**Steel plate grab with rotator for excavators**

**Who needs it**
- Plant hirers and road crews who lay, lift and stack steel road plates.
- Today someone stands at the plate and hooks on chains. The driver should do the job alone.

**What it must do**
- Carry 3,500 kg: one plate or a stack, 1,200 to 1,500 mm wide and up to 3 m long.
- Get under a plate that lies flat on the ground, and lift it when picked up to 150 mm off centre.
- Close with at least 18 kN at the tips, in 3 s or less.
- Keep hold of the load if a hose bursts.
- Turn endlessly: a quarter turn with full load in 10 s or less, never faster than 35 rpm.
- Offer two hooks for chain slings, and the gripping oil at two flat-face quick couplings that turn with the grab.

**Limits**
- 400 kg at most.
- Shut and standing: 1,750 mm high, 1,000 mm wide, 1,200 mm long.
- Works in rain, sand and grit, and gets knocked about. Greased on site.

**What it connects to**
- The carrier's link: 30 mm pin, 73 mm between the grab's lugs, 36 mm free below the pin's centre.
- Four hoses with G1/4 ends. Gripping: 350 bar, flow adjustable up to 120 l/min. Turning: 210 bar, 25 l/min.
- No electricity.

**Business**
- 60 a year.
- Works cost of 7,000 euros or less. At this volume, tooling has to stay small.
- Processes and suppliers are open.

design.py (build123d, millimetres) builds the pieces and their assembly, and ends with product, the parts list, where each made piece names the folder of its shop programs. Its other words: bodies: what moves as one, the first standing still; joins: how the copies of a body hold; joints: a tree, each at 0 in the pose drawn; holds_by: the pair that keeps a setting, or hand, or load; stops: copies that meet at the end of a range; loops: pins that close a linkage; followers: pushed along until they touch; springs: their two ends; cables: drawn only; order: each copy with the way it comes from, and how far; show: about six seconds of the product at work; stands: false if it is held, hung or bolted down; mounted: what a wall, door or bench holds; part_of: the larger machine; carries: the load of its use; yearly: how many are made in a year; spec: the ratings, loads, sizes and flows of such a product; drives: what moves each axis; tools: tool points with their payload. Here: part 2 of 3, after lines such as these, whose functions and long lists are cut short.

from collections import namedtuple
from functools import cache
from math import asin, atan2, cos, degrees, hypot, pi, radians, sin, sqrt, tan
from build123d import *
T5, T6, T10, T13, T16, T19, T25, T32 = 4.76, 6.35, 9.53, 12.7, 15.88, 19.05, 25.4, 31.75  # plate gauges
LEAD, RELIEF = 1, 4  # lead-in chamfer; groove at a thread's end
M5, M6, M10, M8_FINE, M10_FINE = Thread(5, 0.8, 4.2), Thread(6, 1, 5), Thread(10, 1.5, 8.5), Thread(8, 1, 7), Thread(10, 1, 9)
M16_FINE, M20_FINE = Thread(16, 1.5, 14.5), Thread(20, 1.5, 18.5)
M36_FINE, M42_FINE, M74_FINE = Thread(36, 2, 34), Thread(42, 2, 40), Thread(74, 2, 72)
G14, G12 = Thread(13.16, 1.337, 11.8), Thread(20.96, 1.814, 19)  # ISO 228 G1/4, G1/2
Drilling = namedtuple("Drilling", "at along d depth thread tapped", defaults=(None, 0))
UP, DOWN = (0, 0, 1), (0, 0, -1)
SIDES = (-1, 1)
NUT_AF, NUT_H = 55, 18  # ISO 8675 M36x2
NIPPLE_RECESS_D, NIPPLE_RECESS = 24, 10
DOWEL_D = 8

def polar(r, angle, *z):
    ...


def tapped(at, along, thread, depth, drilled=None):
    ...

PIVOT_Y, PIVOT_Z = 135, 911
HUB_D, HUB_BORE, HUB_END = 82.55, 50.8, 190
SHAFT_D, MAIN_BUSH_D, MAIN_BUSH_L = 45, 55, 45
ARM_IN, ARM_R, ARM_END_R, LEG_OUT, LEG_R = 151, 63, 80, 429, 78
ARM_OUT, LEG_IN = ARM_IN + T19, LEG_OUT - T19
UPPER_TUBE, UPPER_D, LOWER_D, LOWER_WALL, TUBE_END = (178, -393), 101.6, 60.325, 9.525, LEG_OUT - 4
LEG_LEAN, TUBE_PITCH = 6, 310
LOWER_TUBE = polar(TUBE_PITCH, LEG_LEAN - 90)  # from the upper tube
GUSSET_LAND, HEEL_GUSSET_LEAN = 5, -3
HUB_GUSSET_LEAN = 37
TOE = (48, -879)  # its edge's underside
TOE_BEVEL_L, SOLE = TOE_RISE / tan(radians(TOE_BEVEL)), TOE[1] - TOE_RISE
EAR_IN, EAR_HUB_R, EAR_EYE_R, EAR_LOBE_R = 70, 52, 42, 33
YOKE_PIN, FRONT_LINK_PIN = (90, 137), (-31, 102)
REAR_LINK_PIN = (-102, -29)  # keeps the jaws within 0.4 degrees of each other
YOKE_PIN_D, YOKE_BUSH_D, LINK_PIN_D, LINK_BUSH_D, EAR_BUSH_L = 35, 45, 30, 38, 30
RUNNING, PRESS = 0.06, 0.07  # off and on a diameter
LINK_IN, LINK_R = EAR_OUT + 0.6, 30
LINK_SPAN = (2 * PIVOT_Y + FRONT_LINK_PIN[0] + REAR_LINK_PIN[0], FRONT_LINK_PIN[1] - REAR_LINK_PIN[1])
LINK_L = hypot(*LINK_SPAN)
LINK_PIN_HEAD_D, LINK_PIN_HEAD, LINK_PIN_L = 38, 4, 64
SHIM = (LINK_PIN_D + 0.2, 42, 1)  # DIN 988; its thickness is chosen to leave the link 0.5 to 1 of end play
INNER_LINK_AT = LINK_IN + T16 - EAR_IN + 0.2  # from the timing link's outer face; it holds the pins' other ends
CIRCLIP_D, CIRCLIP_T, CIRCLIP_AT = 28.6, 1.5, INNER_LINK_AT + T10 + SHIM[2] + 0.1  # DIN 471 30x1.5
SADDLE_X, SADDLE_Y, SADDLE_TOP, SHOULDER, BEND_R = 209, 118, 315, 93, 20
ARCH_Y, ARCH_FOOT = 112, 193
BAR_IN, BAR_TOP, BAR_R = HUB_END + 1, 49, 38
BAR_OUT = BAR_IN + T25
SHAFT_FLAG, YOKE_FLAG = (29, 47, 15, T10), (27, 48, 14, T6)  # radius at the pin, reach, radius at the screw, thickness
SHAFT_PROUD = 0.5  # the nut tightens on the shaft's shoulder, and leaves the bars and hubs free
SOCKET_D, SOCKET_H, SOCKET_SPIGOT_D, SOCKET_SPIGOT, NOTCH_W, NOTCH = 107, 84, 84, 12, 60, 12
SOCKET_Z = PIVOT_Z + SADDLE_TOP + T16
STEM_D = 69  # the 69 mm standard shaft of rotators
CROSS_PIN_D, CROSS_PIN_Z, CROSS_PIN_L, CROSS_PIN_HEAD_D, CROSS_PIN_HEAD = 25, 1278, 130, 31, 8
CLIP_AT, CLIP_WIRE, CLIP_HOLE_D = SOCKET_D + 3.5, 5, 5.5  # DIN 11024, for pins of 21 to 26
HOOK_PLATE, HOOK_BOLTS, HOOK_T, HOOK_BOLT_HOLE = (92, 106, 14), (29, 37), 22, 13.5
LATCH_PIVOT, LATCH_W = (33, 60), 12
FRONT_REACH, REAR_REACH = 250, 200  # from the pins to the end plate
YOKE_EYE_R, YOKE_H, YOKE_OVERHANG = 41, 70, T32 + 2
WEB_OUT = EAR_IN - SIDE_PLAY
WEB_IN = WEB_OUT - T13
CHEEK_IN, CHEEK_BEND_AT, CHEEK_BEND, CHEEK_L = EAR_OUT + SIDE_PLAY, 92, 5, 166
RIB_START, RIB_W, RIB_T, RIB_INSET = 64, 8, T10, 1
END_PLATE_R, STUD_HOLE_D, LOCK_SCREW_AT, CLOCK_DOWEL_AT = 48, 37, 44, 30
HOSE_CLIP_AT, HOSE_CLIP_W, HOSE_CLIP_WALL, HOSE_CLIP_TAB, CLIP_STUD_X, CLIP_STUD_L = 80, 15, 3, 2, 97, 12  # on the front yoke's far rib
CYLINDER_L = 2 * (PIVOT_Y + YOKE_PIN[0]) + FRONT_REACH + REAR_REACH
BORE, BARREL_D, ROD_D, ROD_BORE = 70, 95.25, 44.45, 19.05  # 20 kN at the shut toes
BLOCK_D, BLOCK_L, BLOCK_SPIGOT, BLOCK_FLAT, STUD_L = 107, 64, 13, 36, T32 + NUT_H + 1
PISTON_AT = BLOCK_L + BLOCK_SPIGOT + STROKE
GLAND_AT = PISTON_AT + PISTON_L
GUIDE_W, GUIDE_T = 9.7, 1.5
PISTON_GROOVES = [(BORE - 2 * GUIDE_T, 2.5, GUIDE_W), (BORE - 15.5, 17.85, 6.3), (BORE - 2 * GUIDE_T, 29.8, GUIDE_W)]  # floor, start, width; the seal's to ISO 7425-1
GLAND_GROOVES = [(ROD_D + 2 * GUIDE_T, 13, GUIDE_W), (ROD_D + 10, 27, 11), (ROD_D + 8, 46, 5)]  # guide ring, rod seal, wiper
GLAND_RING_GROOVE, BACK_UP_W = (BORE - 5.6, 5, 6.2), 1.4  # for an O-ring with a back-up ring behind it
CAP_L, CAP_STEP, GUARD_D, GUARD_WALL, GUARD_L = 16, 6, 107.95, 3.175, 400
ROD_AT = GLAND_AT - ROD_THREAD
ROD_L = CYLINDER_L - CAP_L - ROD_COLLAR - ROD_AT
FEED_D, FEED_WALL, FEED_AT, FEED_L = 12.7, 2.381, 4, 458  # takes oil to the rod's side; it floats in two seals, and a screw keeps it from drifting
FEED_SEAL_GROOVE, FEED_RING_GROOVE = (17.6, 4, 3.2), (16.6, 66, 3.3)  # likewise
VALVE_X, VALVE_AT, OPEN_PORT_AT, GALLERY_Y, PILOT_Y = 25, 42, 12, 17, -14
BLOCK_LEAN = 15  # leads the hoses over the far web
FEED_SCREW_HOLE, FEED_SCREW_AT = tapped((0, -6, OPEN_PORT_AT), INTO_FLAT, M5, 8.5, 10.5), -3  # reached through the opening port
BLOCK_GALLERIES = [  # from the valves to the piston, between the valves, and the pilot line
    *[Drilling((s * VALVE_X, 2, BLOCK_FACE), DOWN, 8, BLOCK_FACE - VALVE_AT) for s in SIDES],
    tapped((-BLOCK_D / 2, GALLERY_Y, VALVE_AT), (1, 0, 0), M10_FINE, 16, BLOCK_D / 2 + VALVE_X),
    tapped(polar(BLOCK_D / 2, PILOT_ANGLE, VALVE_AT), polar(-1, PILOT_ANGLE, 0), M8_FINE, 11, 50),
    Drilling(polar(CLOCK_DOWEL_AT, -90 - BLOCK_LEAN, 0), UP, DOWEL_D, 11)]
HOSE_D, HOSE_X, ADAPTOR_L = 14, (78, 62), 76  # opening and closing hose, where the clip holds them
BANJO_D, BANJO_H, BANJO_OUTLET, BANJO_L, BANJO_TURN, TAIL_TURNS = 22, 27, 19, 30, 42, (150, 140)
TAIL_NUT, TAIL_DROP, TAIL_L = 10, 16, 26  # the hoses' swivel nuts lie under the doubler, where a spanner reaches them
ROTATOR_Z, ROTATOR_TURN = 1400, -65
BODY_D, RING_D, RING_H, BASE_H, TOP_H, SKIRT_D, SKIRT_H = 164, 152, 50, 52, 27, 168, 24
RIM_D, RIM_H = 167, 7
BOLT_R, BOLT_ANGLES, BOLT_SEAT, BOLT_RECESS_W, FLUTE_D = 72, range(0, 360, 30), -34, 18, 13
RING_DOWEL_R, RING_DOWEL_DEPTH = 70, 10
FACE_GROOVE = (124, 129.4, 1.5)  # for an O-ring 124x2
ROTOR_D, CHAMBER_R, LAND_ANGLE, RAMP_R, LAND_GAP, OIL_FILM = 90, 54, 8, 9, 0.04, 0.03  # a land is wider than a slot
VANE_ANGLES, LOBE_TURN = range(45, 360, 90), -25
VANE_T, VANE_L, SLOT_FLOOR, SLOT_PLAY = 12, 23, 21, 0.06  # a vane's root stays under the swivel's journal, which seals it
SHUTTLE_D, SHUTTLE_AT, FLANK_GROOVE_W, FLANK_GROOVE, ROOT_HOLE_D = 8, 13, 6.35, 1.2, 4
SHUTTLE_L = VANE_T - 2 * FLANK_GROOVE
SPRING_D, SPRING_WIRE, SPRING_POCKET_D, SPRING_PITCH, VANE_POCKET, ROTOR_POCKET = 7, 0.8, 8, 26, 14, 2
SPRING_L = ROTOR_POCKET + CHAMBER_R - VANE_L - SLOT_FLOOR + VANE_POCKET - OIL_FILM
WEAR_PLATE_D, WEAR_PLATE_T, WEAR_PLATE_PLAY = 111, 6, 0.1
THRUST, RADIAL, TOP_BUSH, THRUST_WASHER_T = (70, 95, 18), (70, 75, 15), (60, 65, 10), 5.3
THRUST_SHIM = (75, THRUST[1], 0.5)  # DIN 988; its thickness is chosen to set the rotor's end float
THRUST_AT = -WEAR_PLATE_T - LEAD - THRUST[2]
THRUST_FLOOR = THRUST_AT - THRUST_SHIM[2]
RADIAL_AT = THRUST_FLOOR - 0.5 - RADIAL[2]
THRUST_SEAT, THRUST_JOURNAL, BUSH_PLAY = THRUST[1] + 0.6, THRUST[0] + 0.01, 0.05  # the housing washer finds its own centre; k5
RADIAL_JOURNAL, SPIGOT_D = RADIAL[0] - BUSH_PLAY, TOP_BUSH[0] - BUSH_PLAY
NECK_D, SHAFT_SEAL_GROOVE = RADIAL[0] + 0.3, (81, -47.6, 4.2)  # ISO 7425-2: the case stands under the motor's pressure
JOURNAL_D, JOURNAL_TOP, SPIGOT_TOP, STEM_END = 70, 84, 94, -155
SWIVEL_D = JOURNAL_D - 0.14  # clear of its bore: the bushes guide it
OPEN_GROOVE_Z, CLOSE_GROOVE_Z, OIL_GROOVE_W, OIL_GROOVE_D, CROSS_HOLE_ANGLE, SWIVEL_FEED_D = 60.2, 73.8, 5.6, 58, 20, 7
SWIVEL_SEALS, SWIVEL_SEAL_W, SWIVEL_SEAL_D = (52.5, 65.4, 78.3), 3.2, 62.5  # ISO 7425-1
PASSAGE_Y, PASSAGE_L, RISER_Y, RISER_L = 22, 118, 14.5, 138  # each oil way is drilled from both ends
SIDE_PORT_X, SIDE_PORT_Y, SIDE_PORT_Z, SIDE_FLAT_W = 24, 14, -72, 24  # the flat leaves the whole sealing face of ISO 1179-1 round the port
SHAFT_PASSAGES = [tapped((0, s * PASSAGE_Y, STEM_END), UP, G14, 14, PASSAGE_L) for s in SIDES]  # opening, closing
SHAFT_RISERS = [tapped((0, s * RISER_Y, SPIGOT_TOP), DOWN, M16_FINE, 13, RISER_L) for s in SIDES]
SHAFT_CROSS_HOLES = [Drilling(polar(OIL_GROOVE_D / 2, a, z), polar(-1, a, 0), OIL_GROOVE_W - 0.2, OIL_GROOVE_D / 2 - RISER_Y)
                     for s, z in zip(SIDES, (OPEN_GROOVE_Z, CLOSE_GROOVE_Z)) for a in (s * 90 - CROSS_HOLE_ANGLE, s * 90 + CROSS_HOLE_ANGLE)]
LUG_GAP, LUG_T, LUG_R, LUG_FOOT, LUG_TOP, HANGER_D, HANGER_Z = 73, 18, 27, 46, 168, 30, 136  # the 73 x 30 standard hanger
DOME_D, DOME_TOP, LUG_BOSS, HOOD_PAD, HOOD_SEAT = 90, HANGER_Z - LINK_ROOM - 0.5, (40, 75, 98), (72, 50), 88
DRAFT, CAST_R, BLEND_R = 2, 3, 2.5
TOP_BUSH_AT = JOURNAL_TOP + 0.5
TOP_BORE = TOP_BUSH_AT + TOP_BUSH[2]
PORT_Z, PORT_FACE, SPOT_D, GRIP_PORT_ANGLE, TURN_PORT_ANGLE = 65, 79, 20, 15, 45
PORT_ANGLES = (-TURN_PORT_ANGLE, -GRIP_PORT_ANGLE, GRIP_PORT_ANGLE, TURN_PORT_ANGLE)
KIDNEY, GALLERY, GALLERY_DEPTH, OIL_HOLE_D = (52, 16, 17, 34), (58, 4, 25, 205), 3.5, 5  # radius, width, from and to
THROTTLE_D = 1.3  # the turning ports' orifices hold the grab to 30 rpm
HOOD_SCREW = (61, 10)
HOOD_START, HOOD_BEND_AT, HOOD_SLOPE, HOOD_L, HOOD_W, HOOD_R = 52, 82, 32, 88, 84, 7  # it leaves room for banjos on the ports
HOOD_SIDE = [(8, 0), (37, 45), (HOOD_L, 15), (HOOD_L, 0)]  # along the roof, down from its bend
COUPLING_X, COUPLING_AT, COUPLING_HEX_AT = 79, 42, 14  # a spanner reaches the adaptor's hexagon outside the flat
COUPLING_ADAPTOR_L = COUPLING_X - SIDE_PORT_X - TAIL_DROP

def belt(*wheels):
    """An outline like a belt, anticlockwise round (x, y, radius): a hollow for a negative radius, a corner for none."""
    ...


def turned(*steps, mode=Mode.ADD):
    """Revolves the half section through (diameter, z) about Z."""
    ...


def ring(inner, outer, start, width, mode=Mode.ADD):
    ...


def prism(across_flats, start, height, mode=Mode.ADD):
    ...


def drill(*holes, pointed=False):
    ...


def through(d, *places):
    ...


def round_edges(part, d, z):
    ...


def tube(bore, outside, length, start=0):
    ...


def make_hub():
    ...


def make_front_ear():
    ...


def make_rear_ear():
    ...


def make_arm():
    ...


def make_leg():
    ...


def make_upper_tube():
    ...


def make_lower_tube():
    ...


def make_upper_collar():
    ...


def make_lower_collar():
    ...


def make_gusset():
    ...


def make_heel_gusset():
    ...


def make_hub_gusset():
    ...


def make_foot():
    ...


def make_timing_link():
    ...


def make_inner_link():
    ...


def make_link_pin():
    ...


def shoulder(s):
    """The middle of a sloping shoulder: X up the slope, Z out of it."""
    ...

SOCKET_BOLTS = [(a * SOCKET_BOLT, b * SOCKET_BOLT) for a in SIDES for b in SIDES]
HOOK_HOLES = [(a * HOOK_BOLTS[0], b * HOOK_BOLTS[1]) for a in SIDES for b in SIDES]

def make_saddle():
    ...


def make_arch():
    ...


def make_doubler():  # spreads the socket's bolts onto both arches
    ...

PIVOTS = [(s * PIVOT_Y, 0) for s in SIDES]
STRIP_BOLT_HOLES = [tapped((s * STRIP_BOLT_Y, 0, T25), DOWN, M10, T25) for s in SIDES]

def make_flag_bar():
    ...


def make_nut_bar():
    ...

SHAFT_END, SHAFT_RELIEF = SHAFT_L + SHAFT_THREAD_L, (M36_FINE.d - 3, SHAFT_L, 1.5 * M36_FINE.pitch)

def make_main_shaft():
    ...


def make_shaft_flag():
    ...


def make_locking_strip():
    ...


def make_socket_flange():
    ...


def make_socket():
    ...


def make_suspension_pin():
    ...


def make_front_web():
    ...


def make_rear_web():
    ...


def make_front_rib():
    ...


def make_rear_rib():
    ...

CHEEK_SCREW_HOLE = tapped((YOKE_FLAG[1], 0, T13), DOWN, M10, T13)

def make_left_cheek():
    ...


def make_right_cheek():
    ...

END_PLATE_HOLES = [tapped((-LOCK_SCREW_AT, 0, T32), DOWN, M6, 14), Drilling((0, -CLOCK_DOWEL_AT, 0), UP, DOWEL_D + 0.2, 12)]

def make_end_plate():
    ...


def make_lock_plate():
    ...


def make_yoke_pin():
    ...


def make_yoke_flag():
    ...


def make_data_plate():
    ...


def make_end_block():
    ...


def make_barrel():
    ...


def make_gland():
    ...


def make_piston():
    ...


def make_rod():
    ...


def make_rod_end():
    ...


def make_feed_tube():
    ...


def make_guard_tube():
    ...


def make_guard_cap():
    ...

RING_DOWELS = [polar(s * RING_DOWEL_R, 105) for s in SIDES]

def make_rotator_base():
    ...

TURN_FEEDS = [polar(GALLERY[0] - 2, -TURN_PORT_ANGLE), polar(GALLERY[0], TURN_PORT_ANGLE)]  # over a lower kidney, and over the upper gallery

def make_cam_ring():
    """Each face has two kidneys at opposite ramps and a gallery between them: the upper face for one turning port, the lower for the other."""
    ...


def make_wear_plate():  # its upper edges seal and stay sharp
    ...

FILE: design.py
def top_casting(stock=0):
    """The top as cast, with stock on the faces that are machined afterwards."""
    lug_in, lug_out, lug_centre = LUG_GAP / 2 - 2, LUG_GAP / 2 + LUG_T, LUG_TOP - LUG_R
    low, lean = RING_H - stock, tan(radians(DRAFT))
    flare, deck, root = lean * (LUG_TOP - RING_H), RING_H + TOP_H, RING_H + TOP_H - 5
    with BuildPart() as top:
        extrude(Plane.XZ * belt((LUG_FOOT, RING_H + 10), (0, lug_centre, LUG_R), (-LUG_FOOT, RING_H + 10)), BODY_D, both=True)
        cheeks = [[(s * (lug_in - flare), RING_H), (s * (lug_out + flare), RING_H), (s * lug_out, LUG_TOP + 1), (s * lug_in, LUG_TOP + 1)][::s] for s in SIDES]
        extrude([Plane.YZ * belt(*c) for c in cheeks], BODY_D, both=True, mode=Mode.INTERSECT)
        fillet([e for f in top.faces().sort_by(Axis.Y)[::len(top.faces()) - 1] for e in f.edges() if e.center().Z > RING_H + 20], CAST_R)
        with BuildPart() as boss:
            with BuildSketch(Plane.XY.offset(root)):
                RectangleRounded(LUG_BOSS[0], 2 * LUG_BOSS[1], 10)
            extrude(amount=LUG_BOSS[2] - root, taper=5 * DRAFT)
            fillet(boss.edges().group_by(Axis.Z)[-1], CAST_R)
        fillet([e for e in top.edges(Select.NEW) if abs(e.center().Y) > lug_out and e.center().Z > root + 1], CAST_R)
        with BuildPart() as dome:
            turned((0, root), (DOME_D, root), (DOME_D - 2 * lean * (DOME_TOP - root), DOME_TOP), (0, DOME_TOP))
            fillet(dome.edges().sort_by(Axis.Z)[-1], CAST_R)
        fillet([e for e in top.edges(Select.NEW) if e.center().Z > root + 1], BLEND_R)
        with BuildSketch(Plane.XY.offset(root)):
            RectangleRounded(*HOOD_PAD, 8, align=(Align.MIN, Align.CENTER))
        extrude(amount=HOOD_SEAT + 2 - root, taper=2 * DRAFT)
        fillet([e for e in top.edges(Select.NEW) if e.center().Z > root + 1], CAST_R)
        with BuildPart() as cover:
            turned((0, low), (RIM_D + 2 * lean * stock, low), (RIM_D - 2 * lean * RIM_H, RING_H + RIM_H), (BODY_D - 2 * lean * (RIM_H + 2), RING_H + RIM_H + 2),
                   (BODY_D - 2 * lean * TOP_H, deck), (0, deck))
            fillet(cover.edges().sort_by(Axis.Z)[-1], CAST_R)
        fillet(top.edges(Select.NEW), BLEND_R - 0.5)
    return top.part


TOP_BOLT_HOLES = [tapped(polar(BOLT_R, a, RING_H), UP, M10, 18.5, 21.5) for a in BOLT_ANGLES]
TOP_DOWEL_HOLES = [Drilling((*p, RING_H), UP, DOWEL_D, RING_DOWEL_DEPTH) for p in RING_DOWELS]
TOP_OIL_HOLES = [Drilling((*p, RING_H), UP, OIL_HOLE_D, PORT_Z - RING_H) for p in TURN_FEEDS]
HOOD_SCREW_HOLES = [tapped((HOOD_SCREW[0], s * HOOD_SCREW[1], HOOD_SEAT), DOWN, M6, 9) for s in SIDES]
TOP_SPOTS = [Drilling(polar(PORT_FACE + 3, a, PORT_Z), polar(-1, a, 0), SPOT_D, 3) for a in PORT_ANGLES]
TOP_PORTS = [tapped(polar(PORT_FACE, a, PORT_Z), polar(-1, a, 0), G14, *((20, 24) if abs(a) == TURN_PORT_ANGLE else (12, 15))) for a in PORT_ANGLES]
TURN_PORTS = TOP_PORTS[::3]  # each is tapped deep enough for a throttle behind its fitting
WEEP_HOLE = Drilling((-DOME_D / 2, 0, JOURNAL_TOP - 0.5), (1, 0, 0), 3, (DOME_D - JOURNAL_D) / 2 + 0.5)  # no pressure builds up over the shaft
BREATHER_HOLE = tapped(WEEP_HOLE.at, WEEP_HOLE.along, M6, 7.5, 9)  # its sintered plug keeps grit out


def swivel_feed(angle, start, groove):
    """From a gripping port to its ring groove."""
    mouth, end = Vector(polar(PORT_FACE, angle, start)), Vector(polar(JOURNAL_D / 2, angle, groove))
    return Drilling(tuple(mouth), tuple((end - mouth).normalized()), SWIVEL_FEED_D, (end - mouth).length + 2)


SWIVEL_FEEDS = [swivel_feed(-GRIP_PORT_ANGLE, PORT_Z + 1, OPEN_GROOVE_Z), swivel_feed(GRIP_PORT_ANGLE, PORT_Z - 2, CLOSE_GROOVE_Z)]


def make_rotator_top():
    casting = top_casting()
    with BuildPart() as top:
        add(casting)
        with Locations((0, 0, DOME_TOP + 0.5)):
            Box(BODY_D, LUG_GAP, LUG_TOP, align=(Align.CENTER, Align.CENTER, Align.MIN), mode=Mode.SUBTRACT)  # between the lugs
        with Locations((HOOD_START - 1, 0, HOOD_SEAT)):
            Box(BODY_D, BODY_D / 2, BODY_D, align=(Align.MIN, Align.CENTER, Align.MIN), mode=Mode.SUBTRACT)  # the guard's seat
        turned((0, RING_H), (JOURNAL_D + 2 * LEAD, RING_H), (JOURNAL_D, RING_H + LEAD), (JOURNAL_D, TOP_BUSH_AT),
               (TOP_BUSH[1] + LEAD, TOP_BUSH_AT), (TOP_BUSH[1], TOP_BUSH_AT + LEAD / 2), (TOP_BUSH[1], TOP_BORE), (0, TOP_BORE), mode=Mode.SUBTRACT)
        ring(*FACE_GROOVE[:2], RING_H, FACE_GROOVE[2], Mode.SUBTRACT)
        drill(*TOP_SPOTS)
        drill(*TOP_BOLT_HOLES, *TOP_DOWEL_HOLES, *TOP_OIL_HOLES, *HOOD_SCREW_HOLES, *TOP_PORTS)
        drill(WEEP_HOLE, BREATHER_HOLE, *SWIVEL_FEEDS, Drilling((0, -BODY_D / 2, HANGER_Z), (0, 1, 0), HANGER_D, BODY_D))
    return top.part


ROTOR_FOOT, ROTOR_TOP = THRUST_AT + THRUST[2], RING_H - OIL_FILM
THRUST_STEP = ROTOR_FOOT - THRUST_WASHER_T - LEAD
STEM_PROFILE = [(STEM_D - 4.1, STEM_END), (STEM_D - 0.1, STEM_END + 2), (STEM_D - 0.1, -BASE_H - 4), (RADIAL_JOURNAL, -BASE_H - 1), (RADIAL_JOURNAL, THRUST_STEP),
                (THRUST_JOURNAL, THRUST_STEP), (THRUST_JOURNAL, ROTOR_FOOT), (ROTOR_D - 2 * LEAD, ROTOR_FOOT), (ROTOR_D, ROTOR_FOOT + LEAD)]
JOURNAL_PROFILE = [(SPIGOT_D - 2 * LEAD, SPIGOT_TOP), (SPIGOT_D, SPIGOT_TOP - LEAD), (SPIGOT_D, JOURNAL_TOP),
                   (SWIVEL_D - LEAD, JOURNAL_TOP), (SWIVEL_D, JOURNAL_TOP - LEAD / 2), (SWIVEL_D, ROTOR_TOP), (ROTOR_D, ROTOR_TOP)]
SWIVEL_GROOVES = [*[(SWIVEL_SEAL_D, z, SWIVEL_SEAL_W) for z in SWIVEL_SEALS], *[(OIL_GROOVE_D, z - OIL_GROOVE_W / 2, OIL_GROOVE_W) for z in (OPEN_GROOVE_Z, CLOSE_GROOVE_Z)]]
SPRING_HEIGHTS = [RING_H / 2 + s * SPRING_PITCH / 2 for s in SIDES]


def side_port(s):
    return tapped((s * SIDE_PORT_X, -s * SIDE_PORT_Y, SIDE_PORT_Z), (-s, 0, 0), G14, 14, SIDE_PORT_X + 6)


def spring_seats(angle):
    return [Drilling(polar(SLOT_FLOOR, angle, z), polar(-1, angle, 0), SPRING_POCKET_D, ROTOR_POCKET) for z in SPRING_HEIGHTS]


def vane_slot(angle, radius, corner=0):
    """The vane fills it to its square ends, so that no oil passes over or under it."""
    half = (VANE_T + SLOT_PLAY) / 2 - corner
    return Rot(0, 0, angle) * (Plane.YZ.offset(radius) * belt(*[(y, z, corner) for y, z in ((-half, corner), (half, corner), (half, RING_H - corner), (-half, RING_H - corner))]))


STEM_HOLE = Drilling((STEM_D / 2, 0, CROSS_PIN_Z - ROTATOR_Z), (-1, 0, 0), CROSS_PIN_D, STEM_D)


def make_rotor_shaft():
    with BuildPart() as shaft:
        turned((0, STEM_END), *STEM_PROFILE, *reversed(JOURNAL_PROFILE), (0, SPIGOT_TOP))
        for floor, start, width in SWIVEL_GROOVES:
            ring(floor, ROTOR_D, start, width, Mode.SUBTRACT)
        for a in VANE_ANGLES:
            extrude(vane_slot(a, SLOT_FLOOR), ROTOR_D, dir=polar(1, a, 0), mode=Mode.SUBTRACT)  # milled, and its corners broached
            drill(*spring_seats(a))
        for s in SIDES:
            with Locations((s * (SIDE_PORT_X + STEM_D / 2), 0, SIDE_PORT_Z)):
                Box(STEM_D, STEM_D, SIDE_FLAT_W, mode=Mode.SUBTRACT)
            drill(side_port(s))
        drill(*SHAFT_PASSAGES, *SHAFT_RISERS, *SHAFT_CROSS_HOLES, STEM_HOLE, pointed=True)
    return shaft.part


VANE_H = RING_H - 2 * OIL_FILM
VANE_POCKETS = [Drilling((0, 0, z - OIL_FILM), (1, 0, 0), SPRING_POCKET_D, VANE_POCKET) for z in SPRING_HEIGHTS]
ROOT_HOLE = Drilling((0, 0, VANE_H / 2), (1, 0, 0), ROOT_HOLE_D, SHUTTLE_AT)
SHUTTLE_HOLE = Drilling((SHUTTLE_AT, VANE_T / 2, VANE_H / 2), (0, -1, 0), SHUTTLE_D, VANE_T)


def make_vane():
    """A groove in each flank leads to the shuttle valve, which lets the higher pressure under the vane, and the oil there out again."""
    with BuildPart() as vane:
        extrude(belt((0, -VANE_T / 2), (VANE_L - VANE_T / 2, 0, VANE_T / 2), (0, VANE_T / 2)), VANE_H)
        groove = belt(*[(x, VANE_H / 2, FLANK_GROOVE_W / 2) for x in (SHUTTLE_AT, VANE_L)])
        for s in SIDES:
            extrude(Plane.XZ.offset(s * VANE_T / 2) * groove, FLANK_GROOVE, dir=(0, s, 0), mode=Mode.SUBTRACT)
        drill(*VANE_POCKETS, ROOT_HOLE, SHUTTLE_HOLE)
    return vane.part


def make_vane_spring():
    return tube(SPRING_D - 2 * SPRING_WIRE, SPRING_D, SPRING_L)


def make_hose_guard():
    half = HOOD_W / 2 - HOOD_R - T5
    roof = Pos(HOOD_BEND_AT, 0, -HOOD_R) * Rot(0, HOOD_SLOPE, 0) * Pos(0, 0, HOOD_R)
    with BuildPart() as guard:
        extrude(belt((HOOD_START, -half), (HOOD_BEND_AT, -half), (HOOD_BEND_AT, half), (HOOD_START, half)), T5)
        revolve(guard.faces().sort_by(Axis.X)[-1], Axis((HOOD_BEND_AT, 0, -HOOD_R), (0, 1, 0)), HOOD_SLOPE)
        extrude(roof * belt((0, -half), (HOOD_L, -half), (HOOD_L, half), (0, half)), T5)
        for s in SIDES:
            edge = Plane.XZ.offset(-s * half) * belt((HOOD_SIDE[0][0], 0), (HOOD_L, 0), (HOOD_L, T5), (HOOD_SIDE[0][0], T5))
            revolve(roof * edge, Axis(roof * Plane((0, s * half, -HOOD_R), z_dir=(-s, 0, 0)).location), 90)
            side = Plane.XZ.offset(-s * (half + HOOD_R + T5 / 2)) * belt(*[(x, -HOOD_R - down) for x, down in HOOD_SIDE])
            extrude(roof * side, T5 / 2, both=True)
        through(6.6, *[(HOOD_SCREW[0], s * HOOD_SCREW[1]) for s in SIDES])
    return guard.part


# ---------------------------------------------------------------- bought parts
@cache
def socket_screw(d, length, head, key):
    with BuildPart() as screw:
        turned((0, -length), (d - 1.2, -length), (d, 0.6 - length), (d, 0), (head, 0), (head, 0.9 * d), (head - 0.18 * d, d), (0, d))
        prism(key, 0.45 * d, d, Mode.SUBTRACT)
    return screw.part


@cache
def countersunk_screw(d, length, head, key):
    with BuildPart() as screw:
        turned((0, -length), (d - 2, -length), (d, 1 - length), (d, (d - head) / 2), (head, 0), (0, 0))
        prism(key, -0.44 * d, d, Mode.SUBTRACT)
    return screw.part


def set_screw(d, length, key):
    with BuildPart() as screw:
        turned((0, -length), (d - 1.2, -length), (d, 0.6 - length), (d, 0), (0, 0))
        prism(key, -0.39 * length, d, Mode.SUBTRACT)
    return screw.part


@cache
def hexagon(across_flats, height, start=0):
    """A hexagon with its corners chamfered."""
    c = 0.062 * across_flats
    with BuildPart() as body:
        prism(across_flats, start, height)
        turned((0, start), (across_flats, start), (across_flats * 1.16, start + c), (across_flats * 1.16, start + height - c), (across_flats, start + height), (0, start + height), mode=Mode.INTERSECT)
    return body.part


@cache
def hex_bolt(d, length, across_flats, head):
    with BuildPart() as bolt:
        add(hexagon(across_flats, head))
        turned((0, -length), (d - 1.2, -length), (d, 0.6 - length), (d, 0), (0, 0))
    return bolt.part


@cache
def nut(d, across_flats, height, insert=0):
    with BuildPart() as piece:
        add(hexagon(across_flats, height))
        if insert:
            turned((0, height), (0.94 * across_flats, height), (0.8 * across_flats, height + insert), (0, height + insert))
        Hole(d / 2)
    return piece.part


@cache
def dowel(d, length):
    with BuildPart() as pin:
        ring(0, d, 0, length)
        chamfer(pin.edges().filter_by(GeomType.CIRCLE), d / 10)
    return pin.part


def o_ring(bore, cord):
    with BuildPart() as seal:
        Torus((bore + cord) / 2, cord / 2)
    return seal.part


@cache
def split_ring(bore, outside, width=GUIDE_W - 0.2):
    with BuildPart() as guide:
        ring(bore, outside, 0, width)
        Box(2, outside, 2 * GUIDE_W, align=(Align.CENTER, Align.MIN, Align.CENTER), mode=Mode.SUBTRACT)
    return guide.part


def make_circlip():
    with BuildPart() as clip:
        with BuildSketch():
            with Locations((0, -0.7)):
                Circle(CIRCLIP_D / 2 + 2.8)
            with Locations((0, CIRCLIP_D / 2 + 2)):
                RectangleRounded(13, 6, 2)
            Circle(CIRCLIP_D / 2, mode=Mode.SUBTRACT)
            Rectangle(3, CIRCLIP_D, align=(Align.CENTER, Align.MIN), mode=Mode.SUBTRACT)
        extrude(amount=CIRCLIP_T)
    return clip.part


def make_grease_nipple():
    with BuildPart() as nipple:
        add(hexagon(9, 3))
        turned((0, -5.5), (M8_FINE.d, -5.5), (M8_FINE.d, 3), (4.5, 3.5), (4.5, 5.5), (6.5, 7), (6.5, 8), (4, 9.5), (0, 9.5))
    return nipple.part


def make_spring_clip():
    """Its straight leg lies on X, through the pin."""
    hump = CROSS_PIN_D / 2 + CLIP_WIRE / 2
    with BuildPart() as clip:
        with BuildLine() as wire:
            leg = Line((-30, 0), (72, 0))
            eye = JernArc(leg @ 1, leg % 1, 18, 228)
            fall = PolarLine(eye @ 1, 24, direction=eye % 1)
            dip = JernArc(fall @ 1, fall % 1, 14, -48)
            Spline(dip @ 1, (0, hump), (-19, 8), (-30, 12), tangents=[(-1, 0), (-1, 0), (-1, 0), (-1, 0.6)])
        with BuildSketch(Plane(leg @ 0, z_dir=leg % 0)):
            Circle(CLIP_WIRE / 2)
        sweep(path=wire.wire())
    return clip.part


def make_hook():
    foot = HOOK_PLATE[2] - 1
    outline = [(44, foot), (42, 68, 5), (34, 77, 3), (25, 72), (22, 58), (-4, 67, -24), (-18, 79, -13), (-10, 95), (-8, 102), (-25, 86, 19), (-24, 60, 29), (-42, foot)]
    with BuildPart() as hook:
        with BuildSketch():
            RectangleRounded(*HOOK_PLATE[:2], 10)
        extrude(amount=HOOK_PLATE[2])
        extrude(Plane.XZ * belt(*outline), HOOK_T / 2, both=True)
        with Locations((LATCH_PIVOT[0] - 8, 0, LATCH_PIVOT[1] + 1)):
            Box(32, LATCH_W + 0.4, 22, mode=Mode.SUBTRACT)
        with Locations((LATCH_PIVOT[0], 0, LATCH_PIVOT[1])):
            Cylinder(3, HOOK_T, rotation=(90, 0, 0))
        with Locations(*[(*p, HOOK_PLATE[2]) for p in HOOK_HOLES]):
            CounterSinkHole(HOOK_BOLT_HOLE / 2, 26.9 / 2, counter_sink_angle=90)
    return hook.part


def make_hook_latch():
    with BuildPart() as latch:
        extrude(Plane.XZ * belt((*LATCH_PIVOT, 6), (-9, 90.5, 3.5)), LATCH_W / 2, both=True)
        with Locations((LATCH_PIVOT[0], 0, LATCH_PIVOT[1])):
            Cylinder(3.05, HOOK_T, rotation=(90, 0, 0), mode=Mode.SUBTRACT)
    return latch.part


def adaptor(length, hexagon_at=0):
    """A G1/4 stud below z = 0, which seals on the port's face, and an M16 cone end."""
    with BuildPart() as fitting:
        turned((0, -11), (G14.d, -11), (G14.d, 0), (18.9, 0), (18.9, hexagon_at + 8), (M16_FINE.d, hexagon_at + 8), (M16_FINE.d, length), (0, length))
        add(hexagon(19, 8, hexagon_at))
        Hole(7 / 2)
    return fitting.part


def make_coupling_elbow():
    """Its nut swivels, so it is pushed on straight."""
    outlet = Plane((0, 0, TAIL_DROP), z_dir=(1, 0, 0))
    with BuildPart() as fitting:
        add(hexagon(19, TAIL_NUT + 4, -TAIL_NUT))
        turned((0, 4), (12, 4), (12, 5), (20, 6), (20, TAIL_DROP + 10), (0, TAIL_DROP + 10))
        fillet(round_edges(fitting, 20, TAIL_DROP + 10), 3)
        add([Solid.make_cylinder(9, COUPLING_AT, outlet), outlet * hexagon(22, 9, COUPLING_AT - 9), Solid.make_cylinder(G12.d / 2, 12, outlet.offset(COUPLING_AT))])
        ring(0, M16_FINE.d, -TAIL_NUT, TAIL_NUT, Mode.SUBTRACT)
        drill(Drilling((0, 0, 0), UP, 7, TAIL_DROP + 3), Drilling((COUPLING_AT + 12, 0, TAIL_DROP), (-1, 0, 0), 7, COUPLING_AT + 12))
    return fitting.part


def make_hose_banjo():
    """Its eye stays still while the bolt is screwed in."""
    outlet = Plane((0, 0, BANJO_OUTLET), z_dir=(1, 0, 0))
    with BuildPart() as banjo:
        ring(0, BANJO_D, 0, BANJO_H)
        add([Solid.make_cylinder(5.5, BANJO_L, outlet), Solid.make_cylinder(HOSE_D / 2 + 1, BANJO_L - 14, outlet.offset(14))])
        Hole(G14.d / 2 + 0.1)
        ring(0, BANJO_D - 4, BANJO_OUTLET - 4, 8, Mode.SUBTRACT)
        drill(Drilling((BANJO_L, 0, BANJO_OUTLET), (-1, 0, 0), 7, BANJO_L))
    return banjo.part


def make_banjo_bolt():
    tip, outlet = -BANJO_H - 11, BANJO_OUTLET - BANJO_H
    with BuildPart() as bolt:
        turned((0, tip), (G14.d, tip), (G14.d, 0), (19, 0), (19, 4), (17, 5), (0, 5))
        prism(8, 0, 5, Mode.SUBTRACT)
        drill(Drilling((0, 0, tip), UP, 7, outlet + 3 - tip), Drilling((G14.d / 2, 0, outlet), (-1, 0, 0), 6, G14.d))
    return bolt.part


HOSE_CLIP_Z = RIB_INSET + HOSE_CLIP_WALL + HOSE_D / 2  # the hoses' height over the rib


def make_hose_clip():
    """Its origin is the foot of its stud; its loop lies on the web, along X."""
    hoses = [(CLIP_STUD_X - x, HOSE_CLIP_Z) for x in HOSE_X]
    with BuildPart() as clip:
        extrude(Plane.XZ * belt(*[(*c, HOSE_D / 2 + HOSE_CLIP_WALL) for c in hoses]), HOSE_CLIP_W / 2, both=True)
        extrude(belt((-M6.d, -HOSE_CLIP_W / 2), (hoses[0][0], -HOSE_CLIP_W / 2), (hoses[0][0], HOSE_CLIP_W / 2), (-M6.d, HOSE_CLIP_W / 2)), HOSE_CLIP_TAB)
        extrude(Plane.XZ * belt(*[(*c, HOSE_D / 2) for c in hoses]), HOSE_CLIP_W, both=True, mode=Mode.SUBTRACT)
        through(6.6, (0, 0))
    return clip.part


def make_hose_tail():
    with BuildPart() as tail:
        add(hexagon(19, TAIL_NUT + 4, -TAIL_NUT))
        ring(0, 12, 4, TAIL_DROP + 2)
        fillet(round_edges(tail, 12, TAIL_DROP + 6), 4)
        outlet = Plane((0, 0, TAIL_DROP), z_dir=(1, 0, 0))
        add([Solid.make_cylinder(5.5, TAIL_L, outlet), Solid.make_cylinder(HOSE_D / 2 + 1.5, TAIL_L - 10, outlet.offset(10))])
        ring(0, M16_FINE.d, -TAIL_NUT, TAIL_NUT, Mode.SUBTRACT)
        drill(Drilling((0, 0, 0), UP, 7, TAIL_DROP + 3), Drilling((TAIL_L, 0, TAIL_DROP), (-1, 0, 0), 7, TAIL_L))
    return tail.part


def make_quick_coupling():
    with BuildPart() as coupling:
        add(hexagon(27, 18))
        turned((0, 18), (28, 18), (28, 24), (33, 26), (33, 31), (30, 32), (30, 35), (35, 36), (35, 41), (32, 42), (32, 52), (37, 54), (37, 63), (33, 66), (0, 66))
        drill(Drilling((0, 0, 0), UP, G12.d, 13), Drilling((0, 0, 66), DOWN, 20, 3))
        ring(11, 12, 62, 1, Mode.SUBTRACT)  # round the flat valve
    return coupling.part


def make_cable_tie():
    """It sits on one coupling; its tail stands up."""
    with BuildPart() as tie:
        with BuildLine():
            Spline((0, -17, 0), (-3, -30, 3), (-22, -62, 16), (-32, -86, 24))
        with BuildSketch(Plane((0, -17, 0), z_dir=(-0.05, -1, 0.15))):
            Circle(0.8)
        sweep()
        ring(32, 34.4, -2, 4)
        with Locations((0, -18.5, 0)):
            Box(5, 4, 6)
    return tie.part


def cartridge(nose, adjuster):
    with BuildPart() as valve:
        turned((0, 0), (M20_FINE.d, 0), (M20_FINE.d, -11), (13, -12), (13, -24), (13.9, -24), (13.9, -29), (7.9, -29), (7.9, -nose), (0, -nose))
        ring(0, 25, 0, 2 if adjuster else 4)
        if adjuster:
            add([hexagon(19, 6, 2), hexagon(13, 5, 8)])
            ring(0, 8, 13, adjuster)
        else:  # a hexagon key turns it, and the hoses pass over it
            prism(10, -3, 7, Mode.SUBTRACT)
    return valve.part


def make_throttle():
    with BuildPart() as throttle:
        add(set_screw(G14.d, 5, 6))
        Hole(THROTTLE_D / 2)
    return throttle.part


def make_thrust_race():
    with BuildPart() as race:
        ring(THRUST[0], THRUST[1], THRUST[2] - THRUST_WASHER_T, THRUST_WASHER_T)
        ring(THRUST[0] + 6, THRUST[1] - 6, THRUST_WASHER_T, THRUST[2] - 2 * THRUST_WASHER_T)  # balls and cage
    return race.part


def copies(name, *numbers):
    return [f"{name}-{n}" for n in numbers]


# ---------------------------------------------------------------- frames: front before rear, -x before +x, but +x first on the rear yoke
HEAD = Pos(0, 0, PIVOT_Z)
JAWS = [Plane((0, s * PIVOT_Y, PIVOT_Z), x_dir=(0, s, 0), z_dir=(s, 0, 0)).location for s in SIDES]
YOKES = [jaw * Pos(*YOKE_PIN) for jaw in JAWS]
BARS = [Plane((s * BAR_IN, 0, PIVOT_Z), x_dir=(0, s, 0), z_dir=(s, 0, 0)).location for s in SIDES]
SHOULDERS = [HEAD * shoulder(s).location for s in SIDES]
CYLINDER_Z = PIVOT_Z + YOKE_PIN[1]
CYLINDER = Plane((0, -PIVOT_Y - YOKE_PIN[0] - FRONT_REACH, CYLINDER_Z), x_dir=(-1, 0, 0), z_dir=(0, 1, 0)).location
BLOCK = CYLINDER * Rot(0, 0, BLOCK_LEAN)
END_PLATES = [yoke * Pos(reach, 0, 0) * Rot(0, 90, 0) for yoke, reach in zip(YOKES, (FRONT_REACH, REAR_REACH))]
ROTOR = Pos(0, 0, ROTATOR_Z)
STATOR = ROTOR * Rot(0, 0, ROTATOR_TURN)
FLIP = Rot(180, 0, 0)
LINKS = [JAWS[0] * Pos(*FRONT_LINK_PIN) * Rot(0, 0, 180 + degrees(atan2(LINK_SPAN[1], LINK_SPAN[0]))) * turn * Pos(0, 0, LINK_IN) for turn in (Rot(), FLIP)]
LINK_PINS = [link * Pos(x, 0, T16) * FLIP for link in LINKS for x in (0, LINK_L)]
SHAFTS = [Plane((-BAR_OUT, s * PIVOT_Y, PIVOT_Z), x_dir=(0, -s, 0), z_dir=(1, 0, 0)).location for s in SIDES]
CHEEKS = [yoke * turn * Pos(0, 0, CHEEK_IN) for yoke in YOKES for turn in (Rot(), FLIP)]
YOKE_PINS = [cheek * Pos(0, 0, T13 + T6) * FLIP for cheek in CHEEKS]
VANES = [ROTOR * Rot(0, 0, a) for a in VANE_ANGLES]
VANE_OUT = Pos(CHAMBER_R - VANE_L - OIL_FILM, 0, OIL_FILM)
SIDE_PORTS = [ROTOR * Plane(side_port(s).at, x_dir=(0, -1, 0), z_dir=(s, 0, 0)).location for s in SIDES]
STEM_PORTS = [ROTOR * Pos(0, s * PASSAGE_Y, STEM_END) * FLIP for s in SIDES]
ON_FLAT = Plane((0, BLOCK_FLAT, 0), x_dir=(0, 0, 1), z_dir=(0, 1, 0)).location

BANJOS = [BLOCK * ON_FLAT * Pos(at, 0, 0) * Rot(0, 0, -BANJO_TURN) for at in (OPEN_PORT_AT, VALVE_AT)]
TAILS = [port * Pos(0, 0, ADAPTOR_L) * Rot(0, 0, -turn) for port, turn in zip(STEM_PORTS, TAIL_TURNS)]
HOSE_CLIP = YOKES[0] * Plane((HOSE_CLIP_AT, YOKE_H / 2 - RIB_INSET, -CLIP_STUD_X), x_dir=UP, z_dir=(0, 1, 0)).location


def pair(inner, thickness):
    """Two plates, that far to each side of the middle."""
    return [Pos(0, 0, inner), Pos(0, 0, -inner - thickness)]


def facing(z, way):
    """Two copies at +z and -z whose Z points outward (way 1) or inward (-1)."""
    return [turn * Pos(0, 0, z) * (Rot() if way > 0 else FLIP) for turn in (Rot(), FLIP)]


def braces(centre, d, angle, z, way):
    """Two gussets on a tube, pointing at that angle, against plates at +z and -z; way: outward or inward along the tube."""
    radial = Vector(polar(1, angle))
    planes = [Plane(Vector(*centre, s * z) + radial * d / 2, x_dir=(0, 0, s * way), z_dir=Vector(0, 0, s * way).cross(radial)) for s in (1, -1)]
    return [p.location * Pos(0, 0, -T13 / 2) for p in planes]


def mouth(hole, depth=0):
    return Plane(Vector(hole.at) + Vector(hole.along) * depth, z_dir=-Vector(hole.along)).location


def ribs(yoke):
    return [yoke * turn * Plane((0, y, WEB_OUT), x_dir=(1, 0, 0), z_dir=(0, -1, 0)).location for turn in (Rot(), FLIP) for y in (YOKE_H / 2 - RIB_INSET, RIB_T + RIB_INSET - YOKE_H / 2)]


LOWER_CENTRE = (UPPER_TUBE[0] + LOWER_TUBE[0], UPPER_TUBE[1] + LOWER_TUBE[1])

if __name__ == "__main__":
    arm, leg, foot, hub = make_arm(), make_leg(), make_foot(), make_hub()
    front_ear, rear_ear, upper_tube, lower_tube = make_front_ear(), make_rear_ear(), make_upper_tube(), make_lower_tube()
    upper_collar, lower_collar = make_upper_collar(), make_lower_collar()
    plain_gusset, heel_gusset, hub_gusset = make_gusset(), make_heel_gusset(), make_hub_gusset()
    timing_link, inner_link, link_pin, circlip, nipple = make_timing_link(), make_inner_link(), make_link_pin(), make_circlip(), make_grease_nipple()
    arch, main_shaft, shaft_flag, hook, latch = make_arch(), make_main_shaft(), make_shaft_flag(), make_hook(), make_hook_latch()
    front_web, rear_web, front_rib, rear_rib = make_front_web(), make_rear_web(), make_front_rib(), make_rear_rib()
    left_cheek, right_cheek, end_plate, lock_plate = make_left_cheek(), make_right_cheek(), make_end_plate(), make_lock_plate()
    yoke_pin, yoke_flag, vane, vane_spring = make_yoke_pin(), make_yoke_flag(), make_vane(), make_vane_spring()
    thin_nut, coupling, coupling_elbow, throttle = nut(M36_FINE.d, NUT_AF, NUT_H), make_quick_coupling(), make_coupling_elbow(), make_throttle()
    hose_adaptor, coupling_adaptor, banjo, banjo_bolt = adaptor(ADAPTOR_L), adaptor(COUPLING_ADAPTOR_L, COUPLING_HEX_AT), make_hose_banjo(), make_banjo_bolt()
    tail, shuttle = make_hose_tail(), dowel(SHUTTLE_D - RUNNING / 2, SHUTTLE_L)
    piston_at, gland_at = CYLINDER * Pos(0, 0, PISTON_AT), CYLINDER * Pos(0, 0, GLAND_AT)
    gusset_places = [*braces(UPPER_TUBE, UPPER_D, LEG_LEAN + 90, ARM_OUT, 1), *braces(UPPER_TUBE, UPPER_D, LEG_LEAN - 90, LEG_IN, -1),
                     *braces(LOWER_CENTRE, LOWER_D, LEG_LEAN + 90, LEG_IN, -1)]
    nipple_places = [*[p * Pos(0, 0, NIPPLE_RECESS) * FLIP for p in SHAFTS + YOKE_PINS], *[p * Pos(0, 0, SHAFT_END) for p in SHAFTS],
                     *[p * Pos(0, 0, -LINK_PIN_HEAD) * FLIP for p in LINK_PINS]]
    socket_bolts = [Pos(*p, SOCKET_Z) for p in SOCKET_BOLTS]
    hook_bolts = [p * Pos(*hole) for p in SHOULDERS for hole in HOOK_HOLES]
    cross_pin = Plane((SOCKET_D / 2 + 0.5, 0, CROSS_PIN_Z), x_dir=(0, -1, 0), z_dir=(-1, 0, 0)).location
    assembly = Compound(children=[
        STATOR * make_rotator_top(),  # Rotator top-1
        STATOR * make_cam_ring(),  # Cam ring-1
        STATOR * make_rotator_base(),  # Rotator base-1
        STATOR * Pos(0, 0, -WEAR_PLATE_T) * make_wear_plate(),  # Wear plate-1
        STATOR * Pos(0, 0, HOOD_SEAT) * make_hose_guard(),  # Hose guard-1
        *[STATOR * mouth(h, -T5) * socket_screw(6, 12, 10, 5) for h in HOOD_SCREW_HOLES],  # Guard screw
        *[STATOR * Pos(*polar(BOLT_R, a, BOLT_SEAT)) * FLIP * socket_screw(10, 100, 16, 8) for a in BOLT_ANGLES],  # Housing screw
        *[STATOR * Pos(*p, -RING_DOWEL_DEPTH) * dowel(DOWEL_D, RING_H + 2 * RING_DOWEL_DEPTH) for p in RING_DOWELS],  # Housing dowel
        *[STATOR * Pos(0, 0, z) * o_ring(FACE_GROOVE[0] + 0.7, 2) for z in (-FACE_GROOVE[2] / 2, RING_H + FACE_GROOVE[2] / 2)],  # Face ring
        *[STATOR * mouth(h, 12.5) * throttle for h in TURN_PORTS],  # Throttle
        STATOR * mouth(BREATHER_HOLE, 0.3) * set_screw(M6.d, 6, 3),  # Breather-1
        STATOR * Pos(0, 0, TOP_BUSH_AT) * tube(*TOP_BUSH),  # Rotor bush-1
        STATOR * Pos(0, 0, RADIAL_AT) * tube(*RADIAL),  # Neck bush-1
        STATOR * Pos(0, 0, THRUST_AT) * tube(THRUST[0] + 2, THRUST[1], THRUST_WASHER_T),  # Thrust housing washer-1
        ROTOR * Pos(0, 0, THRUST_AT) * make_thrust_race(),  # Thrust shaft washer-1
        STATOR * Pos(0, 0, SHAFT_SEAL_GROOVE[1] + 0.5) * tube(RADIAL[0] - 1.4, SHAFT_SEAL_GROOVE[0], 3.2),  # Shaft seal-1
        STATOR * Pos(0, 0, THRUST_FLOOR) * tube(*THRUST_SHIM),  # Thrust shim-1
        ROTOR * make_rotor_shaft(),  # Rotor shaft-1
        *[ROTOR * mouth(h, 0.5) * set_screw(M16_FINE.d, 10, 8) for h in SHAFT_RISERS],  # Shaft plug
        *[ROTOR * tube(SWIVEL_SEAL_D, JOURNAL_D + 1, SWIVEL_SEAL_W - 0.8).moved(Pos(0, 0, z + 0.4)) for z in SWIVEL_SEALS],  # Swivel seal
        *[p * VANE_OUT * vane for p in VANES],  # Vane
        *[p * VANE_OUT * mouth(SHUTTLE_HOLE, FLANK_GROOVE + SHUTTLE_L) * shuttle for p in VANES],  # Shuttle valve
        *[p * Pos(SLOT_FLOOR - ROTOR_POCKET, 0, z) * Rot(0, 90, 0) * vane_spring for p in VANES for z in SPRING_HEIGHTS],  # Vane spring
        *[p * coupling_adaptor for p in SIDE_PORTS],  # Coupling adaptor
        *[p * Pos(0, 0, COUPLING_ADAPTOR_L) * coupling_elbow for p in SIDE_PORTS],  # Coupling elbow
        *[p * Pos(COUPLING_AT, 0, COUPLING_X - SIDE_PORT_X) * Rot(0, 90, 0) * coupling for p in SIDE_PORTS],  # Quick coupling
        SIDE_PORTS[1] * Pos(COUPLING_AT + 47, 0, COUPLING_X - SIDE_PORT_X) * Rot(0, 90, 0) * make_cable_tie(),  # Cable tie-1
        *[p * hose_adaptor for p in STEM_PORTS],  # Hose adaptor
        *[p * tail for p in TAILS],  # Hose tail
        HEAD * make_saddle(),  # Saddle-1
        *[HEAD * Rot(0, 0, a) * Plane.XZ.offset(ARCH_Y - T16).location * arch for a in (0, 180)],  # Arch
        HEAD * Pos(0, 0, SADDLE_TOP - T13 - T16) * make_doubler(),  # Doubler-1
        BARS[0] * make_flag_bar(),  # Flag bar-1
        BARS[1] * make_nut_bar(),  # Nut bar-1
        Pos(0, 0, SOCKET_Z - T16) * make_socket_flange(),  # Socket flange-1
        Pos(0, 0, SOCKET_Z) * make_socket(),  # Socket-1
        *[p * Pos(0, 0, -2 * T16 - T13) * FLIP * hex_bolt(16, 70, 24, 10) for p in socket_bolts],  # Socket bolt
        *[p * tube(17, 30, 3) for p in socket_bolts],  # Socket washer
        *[p * Pos(0, 0, 3) * nut(16, 24, 14.8, 4.8) for p in socket_bolts],  # Socket nut
        cross_pin * make_suspension_pin(),  # Suspension pin-1
        cross_pin * Pos(0, 0, CLIP_AT) * make_spring_clip(),  # Spring clip-1
        *[p * hook for p in SHOULDERS],  # Hook
        *[p * latch for p in SHOULDERS],  # Hook latch
        *[p * Pos(0, 0, HOOK_PLATE[2]) * countersunk_screw(12, 45, 26.88, 8) for p in hook_bolts],  # Hook screw
        *[p * Pos(0, 0, -T13) * FLIP * nut(12, 18, 10.8, 3.6) for p in hook_bolts],  # Hook nut
        *[p * main_shaft for p in SHAFTS],  # Main shaft
        *[p * Pos(0, 0, T10) * FLIP * shaft_flag for p in SHAFTS],  # Shaft flag
        *[p * Pos(SHAFT_FLAG[1], 0, 0) * FLIP * countersunk_screw(10, 25, 22.4, 6) for p in SHAFTS],  # Shaft flag screw
        *[BARS[1] * Pos(*p, T25 + SHAFT_PROUD) * thin_nut for p in PIVOTS],  # Shaft nut
        BARS[1] * Pos(0, 0, T25) * make_locking_strip(),  # Locking strip-1
        *[BARS[1] * mouth(h, -T6) * hex_bolt(10, 25, 16, 6.4) for h in STRIP_BOLT_HOLES],  # Strip bolt
        *[jaw * hub for jaw in JAWS],  # Hub
        *[jaw * p * tube(SHAFT_D, MAIN_BUSH_D, MAIN_BUSH_L) for jaw in JAWS for p in facing(HUB_END, -1)],  # Main bush
        *[JAWS[0] * p * front_ear for p in pair(EAR_IN, T32)],  # Front ear
        *[JAWS[1] * p * rear_ear for p in pair(EAR_IN, T32)],  # Rear ear
        *[yoke * p * tube(YOKE_PIN_D, YOKE_BUSH_D, EAR_BUSH_L) for yoke in YOKES for p in pair(EAR_IN + (T32 - EAR_BUSH_L) / 2, EAR_BUSH_L)],  # Yoke bush
        *[jaw * Pos(*at) * p * tube(LINK_PIN_D, LINK_BUSH_D, EAR_BUSH_L) for jaw, at in zip(JAWS, (FRONT_LINK_PIN, REAR_LINK_PIN)) for p in pair(EAR_IN + (T32 - EAR_BUSH_L) / 2, EAR_BUSH_L)],  # Link bush
        *[jaw * p * arm for jaw in JAWS for p in pair(ARM_IN, T19)],  # Arm
        *[jaw * p * hub_gusset for jaw in JAWS for p in braces((0, 0), HUB_D, HUB_GUSSET_LEAN - 90, ARM_IN, -1)],  # Hub gusset
        *[jaw * Pos(*UPPER_TUBE) * upper_tube for jaw in JAWS],  # Upper tube
        *[jaw * Pos(*LOWER_CENTRE) * lower_tube for jaw in JAWS],  # Lower tube
        *[jaw * Pos(*UPPER_TUBE) * p * upper_collar for jaw in JAWS for p in facing(ARM_IN, -1) + facing(ARM_OUT, 1) + facing(LEG_IN, -1)],  # Upper collar
        *[jaw * Pos(*LOWER_CENTRE) * p * lower_collar for jaw in JAWS for p in facing(LEG_IN, -1)],  # Lower collar
        *[jaw * Pos(*UPPER_TUBE) * p * leg for jaw in JAWS for p in pair(LEG_IN, T19)],  # Leg
        *[jaw * p * plain_gusset for jaw in JAWS for p in gusset_places],  # Gusset
        *[jaw * p * heel_gusset for jaw in JAWS for p in braces(LOWER_CENTRE, LOWER_D, HEEL_GUSSET_LEAN - 90, LEG_IN, -1)],  # Heel gusset
        *[jaw * Pos(TOE[0], SOLE, s * (LEG_IN + T19 / 2)) * Rot(-90, 0, 0) * foot for jaw in JAWS for s in (1, -1)],  # Foot
        *[p * timing_link for p in LINKS],  # Timing link
        *[p * Pos(0, 0, T16 - INNER_LINK_AT - T10) * inner_link for p in LINKS],  # Inner link
        *[p * link_pin for p in LINK_PINS],  # Link pin
        *[p * Pos(0, 0, CIRCLIP_AT - SHIM[2]) * tube(*SHIM) for p in LINK_PINS],  # Shim
        *[p * Pos(0, 0, CIRCLIP_AT + 0.05) * circlip for p in LINK_PINS],  # Circlip
        *[YOKES[0] * p * front_web for p in pair(WEB_IN, T13)],  # Front web
        *[YOKES[1] * p * rear_web for p in pair(WEB_IN, T13)],  # Rear web
        *[p * front_rib for p in ribs(YOKES[0])],  # Front rib
        *[p * rear_rib for p in ribs(YOKES[1])],  # Rear rib
        *[p * left_cheek for p in CHEEKS[0::2]],  # Left cheek
        *[p * right_cheek for p in CHEEKS[1::2]],  # Right cheek
        *[p * end_plate for p in END_PLATES],  # End plate
        *[p * Pos(0, 0, T32) * thin_nut for p in END_PLATES],  # Cylinder nut
        *[p * Pos(0, 0, T32) * lock_plate for p in END_PLATES],  # Lock plate
        *[p * mouth(END_PLATE_HOLES[0], -T6) * socket_screw(6, 16, 10, 5) for p in END_PLATES],  # Lock plate screw
        *[p * yoke_pin for p in YOKE_PINS],  # Yoke pin
        *[p * Pos(0, 0, T13) * yoke_flag for p in CHEEKS],  # Yoke flag
        *[p * mouth(CHEEK_SCREW_HOLE, -T6) * tube(10.5, 20, 2) for p in CHEEKS],  # Yoke flag washer
        *[p * mouth(CHEEK_SCREW_HOLE, -T6 - 2) * socket_screw(10, 20, 16, 8) for p in CHEEKS],  # Yoke flag screw
        *[p * nipple for p in nipple_places],  # Grease nipple
        YOKES[0] * Pos(FRONT_REACH - 24, 0, WEB_OUT) * make_data_plate(),  # Data plate-1
        BLOCK * make_end_block(),  # End block-1
        CYLINDER * Pos(0, -CLOCK_DOWEL_AT, -10) * dowel(DOWEL_D, 20),  # Block dowel-1
        BLOCK * ON_FLAT * Pos(VALVE_AT, -VALVE_X, 0) * cartridge(30, 0),  # Non-return valve-1
        BLOCK * ON_FLAT * Pos(VALVE_AT, VALVE_X, 0) * cartridge(45, 6),  # Counterbalance valve-1
        BLOCK * mouth(BLOCK_GALLERIES[2], 5) * set_screw(10, 8, 5),  # Gallery plug-1
        BLOCK * mouth(BLOCK_GALLERIES[3], 0.5) * set_screw(8, 8, 4),  # Pilot plug-1
        *[p * banjo for p in BANJOS],  # Hose banjo
        *[p * Pos(0, 0, BANJO_H) * banjo_bolt for p in BANJOS],  # Banjo bolt
        HOSE_CLIP * tube(0, M6.d, CLIP_STUD_L),  # Clip stud-1
        HOSE_CLIP * make_hose_clip(),  # Hose clip-1
        HOSE_CLIP * Pos(0, 0, HOSE_CLIP_TAB) * nut(M6.d, 10, 5.2),  # Clip nut-1
        CYLINDER * Pos(0, 0, BLOCK_L) * make_barrel(),  # Barrel-1
        BLOCK * Pos(0, 0, FEED_AT) * make_feed_tube(),  # Feed tube-1
        BLOCK * Pos(0, 0, FEED_RING_GROOVE[1] + FEED_RING_GROOVE[2] / 2) * o_ring(12.2, 2.4),  # Feed tube ring-1
        BLOCK * mouth(FEED_SCREW_HOLE, FEED_SCREW_HOLE.at[1] - FEED_SCREW_AT) * set_screw(M5.d, 10, 2.5),  # Feed tube screw-1
        gland_at * make_gland(),  # Gland-1
        gland_at * Pos(0, 0, GLAND_RING_GROOVE[1] + (GLAND_RING_GROOVE[2] - BACK_UP_W) / 2) * o_ring(63.7, 3.5),  # Gland ring-1
        gland_at * Pos(0, 0, sum(GLAND_RING_GROOVE[1:]) - BACK_UP_W) * split_ring(GLAND_RING_GROOVE[0], BORE, BACK_UP_W),  # Gland back-up ring-1
        gland_at * Pos(0, 0, GLAND_GROOVES[0][1] + 0.1) * split_ring(ROD_D, GLAND_GROOVES[0][0]),  # Rod guide ring-1
        gland_at * Pos(0, 0, GLAND_GROOVES[1][1] + 1.2) * tube(ROD_D - 1.4, GLAND_GROOVES[1][0], 8),  # Rod seal-1
        gland_at * Pos(0, 0, GLAND_GROOVES[2][1] + 0.6) * tube(ROD_D - 1.2, GLAND_GROOVES[2][0], 3.7),  # Wiper-1
        piston_at * make_piston(),  # Piston-1
        *[piston_at * Pos(0, 0, z + 0.1) * split_ring(floor, BORE - RUNNING) for floor, z, _ in PISTON_GROOVES[::2]],  # Piston guide ring
        piston_at * Pos(0, 0, PISTON_GROOVES[1][1] + 0.75) * tube(PISTON_GROOVES[1][0], BORE + 2, 4.8),  # Piston seal-1
        piston_at * Pos(0, 0, FEED_SEAL_GROOVE[1] + 0.4) * tube(FEED_D - 0.8, FEED_SEAL_GROOVE[0], FEED_SEAL_GROOVE[2] - 0.8),  # Feed tube seal-1
        CYLINDER * Pos(0, 0, ROD_AT) * make_rod(),  # Rod-1
        CYLINDER * Pos(0, 0, ROD_AT + ROD_L) * make_rod_end(),  # Rod end-1
        CYLINDER * Pos(0, 0, CYLINDER_L - CAP_L) * make_guard_cap(),  # Guard cap-1
        CYLINDER * Pos(0, 0, CYLINDER_L - CAP_L + CAP_STEP - GUARD_L) * make_guard_tube(),  # Guard tube-1
    ])


# ---------------------------------------------------------------- the product
S355, QUENCHED, ALLOY, IRON = "structural steel S355", "wear steel 450 HB", "alloy steel 42CrMo4", "ductile iron"
BLACK, ZINC = "#141414 paint", "zinc steel"


def made(material, finish, *names, **more):
    return {n: {"folder": n.lower().replace(" ", "_").replace("-", "_"), "material": material, "finish": finish, **more} for n in names}


def bought(name, finish=ZINC, material="steel", grams=None, **more):
    return {"bought": name, "finish": finish, "material": material, **({"grams": grams} if grams else {}), **more}


def male(thread, start, end):
    return {"male": True, "d": thread.d, "pitch": thread.pitch, "from": start, "to": end}


def female(thread, start, end):
    return {**male(thread, start, end), "male": False}


def on_axis(kind, thread, start, end):
    return [kind(thread, (0, 0, start), (0, 0, end))]


def joined(how, firsts, seconds):
    """Each of the seconds to its share of the firsts, in order."""
    return [[firsts[i * len(firsts) // len(seconds)], b, how] for i, b in enumerate(seconds)]


def put(names, way=None, travel=0, **more):
    return {"put": [names] if isinstance(names, str) else names, **({"from": tuple(way), "travel": travel} if way else {}), **more}


def point(place, *at):
    return tuple((place * Pos(*at)).position)


def way(place, *along):
    return tuple((place * Pos(*along)).position - place.position)


def both_sides(names, s, travel):
    """Two copies that come along x, the first from side s."""
    return [put(name, (side, 0, 0), travel) for name, side in zip(names, (s, -s))]


def share(name, each, k):
    return copies(name, *range(k * each + 1, (k + 1) * each + 1))


def jaw_pieces(k):
    counts = {"Hub": 1, "Arm": 2, "Hub gusset": 2, "Upper tube": 1, "Lower tube": 1, "Upper collar": 6, "Lower collar": 2, "Leg": 2, "Gusset": 6,
              "Heel gusset": 2, "Foot": 2, "Main bush": 2, "Yoke bush": 2, "Link bush": 2}
    return {"Ear": copies(("Front ear", "Rear ear")[k], 1, 2), **{name: share(name, n, k) for name, n in counts.items()}}


def jaw_joins(k):
    p = jaw_pieces(k)
    collars, gussets = p["Upper collar"], p["Gusset"]
    welds = [("Hub", p["Ear"] + p["Arm"] + p["Hub gusset"]), ("Arm", p["Hub gusset"]), ("Arm", collars[:2]), ("Arm", collars[2:4]), ("Arm", gussets[:2]),
             ("Upper tube", collars + p["Leg"] + gussets[:4]), ("Lower tube", p["Lower collar"] + p["Leg"] + gussets[4:] + p["Heel gusset"]),
             *[("Leg", others) for others in (collars[4:], p["Lower collar"], gussets[2:4], gussets[4:], p["Heel gusset"], p["Foot"])]]
    presses = [("Hub", p["Main bush"]), ("Ear", p["Yoke bush"]), ("Ear", p["Link bush"])]
    return [j for how, pairs in (("weld", welds), ("press", presses)) for name, others in pairs for j in joined(how, p[name], others)]
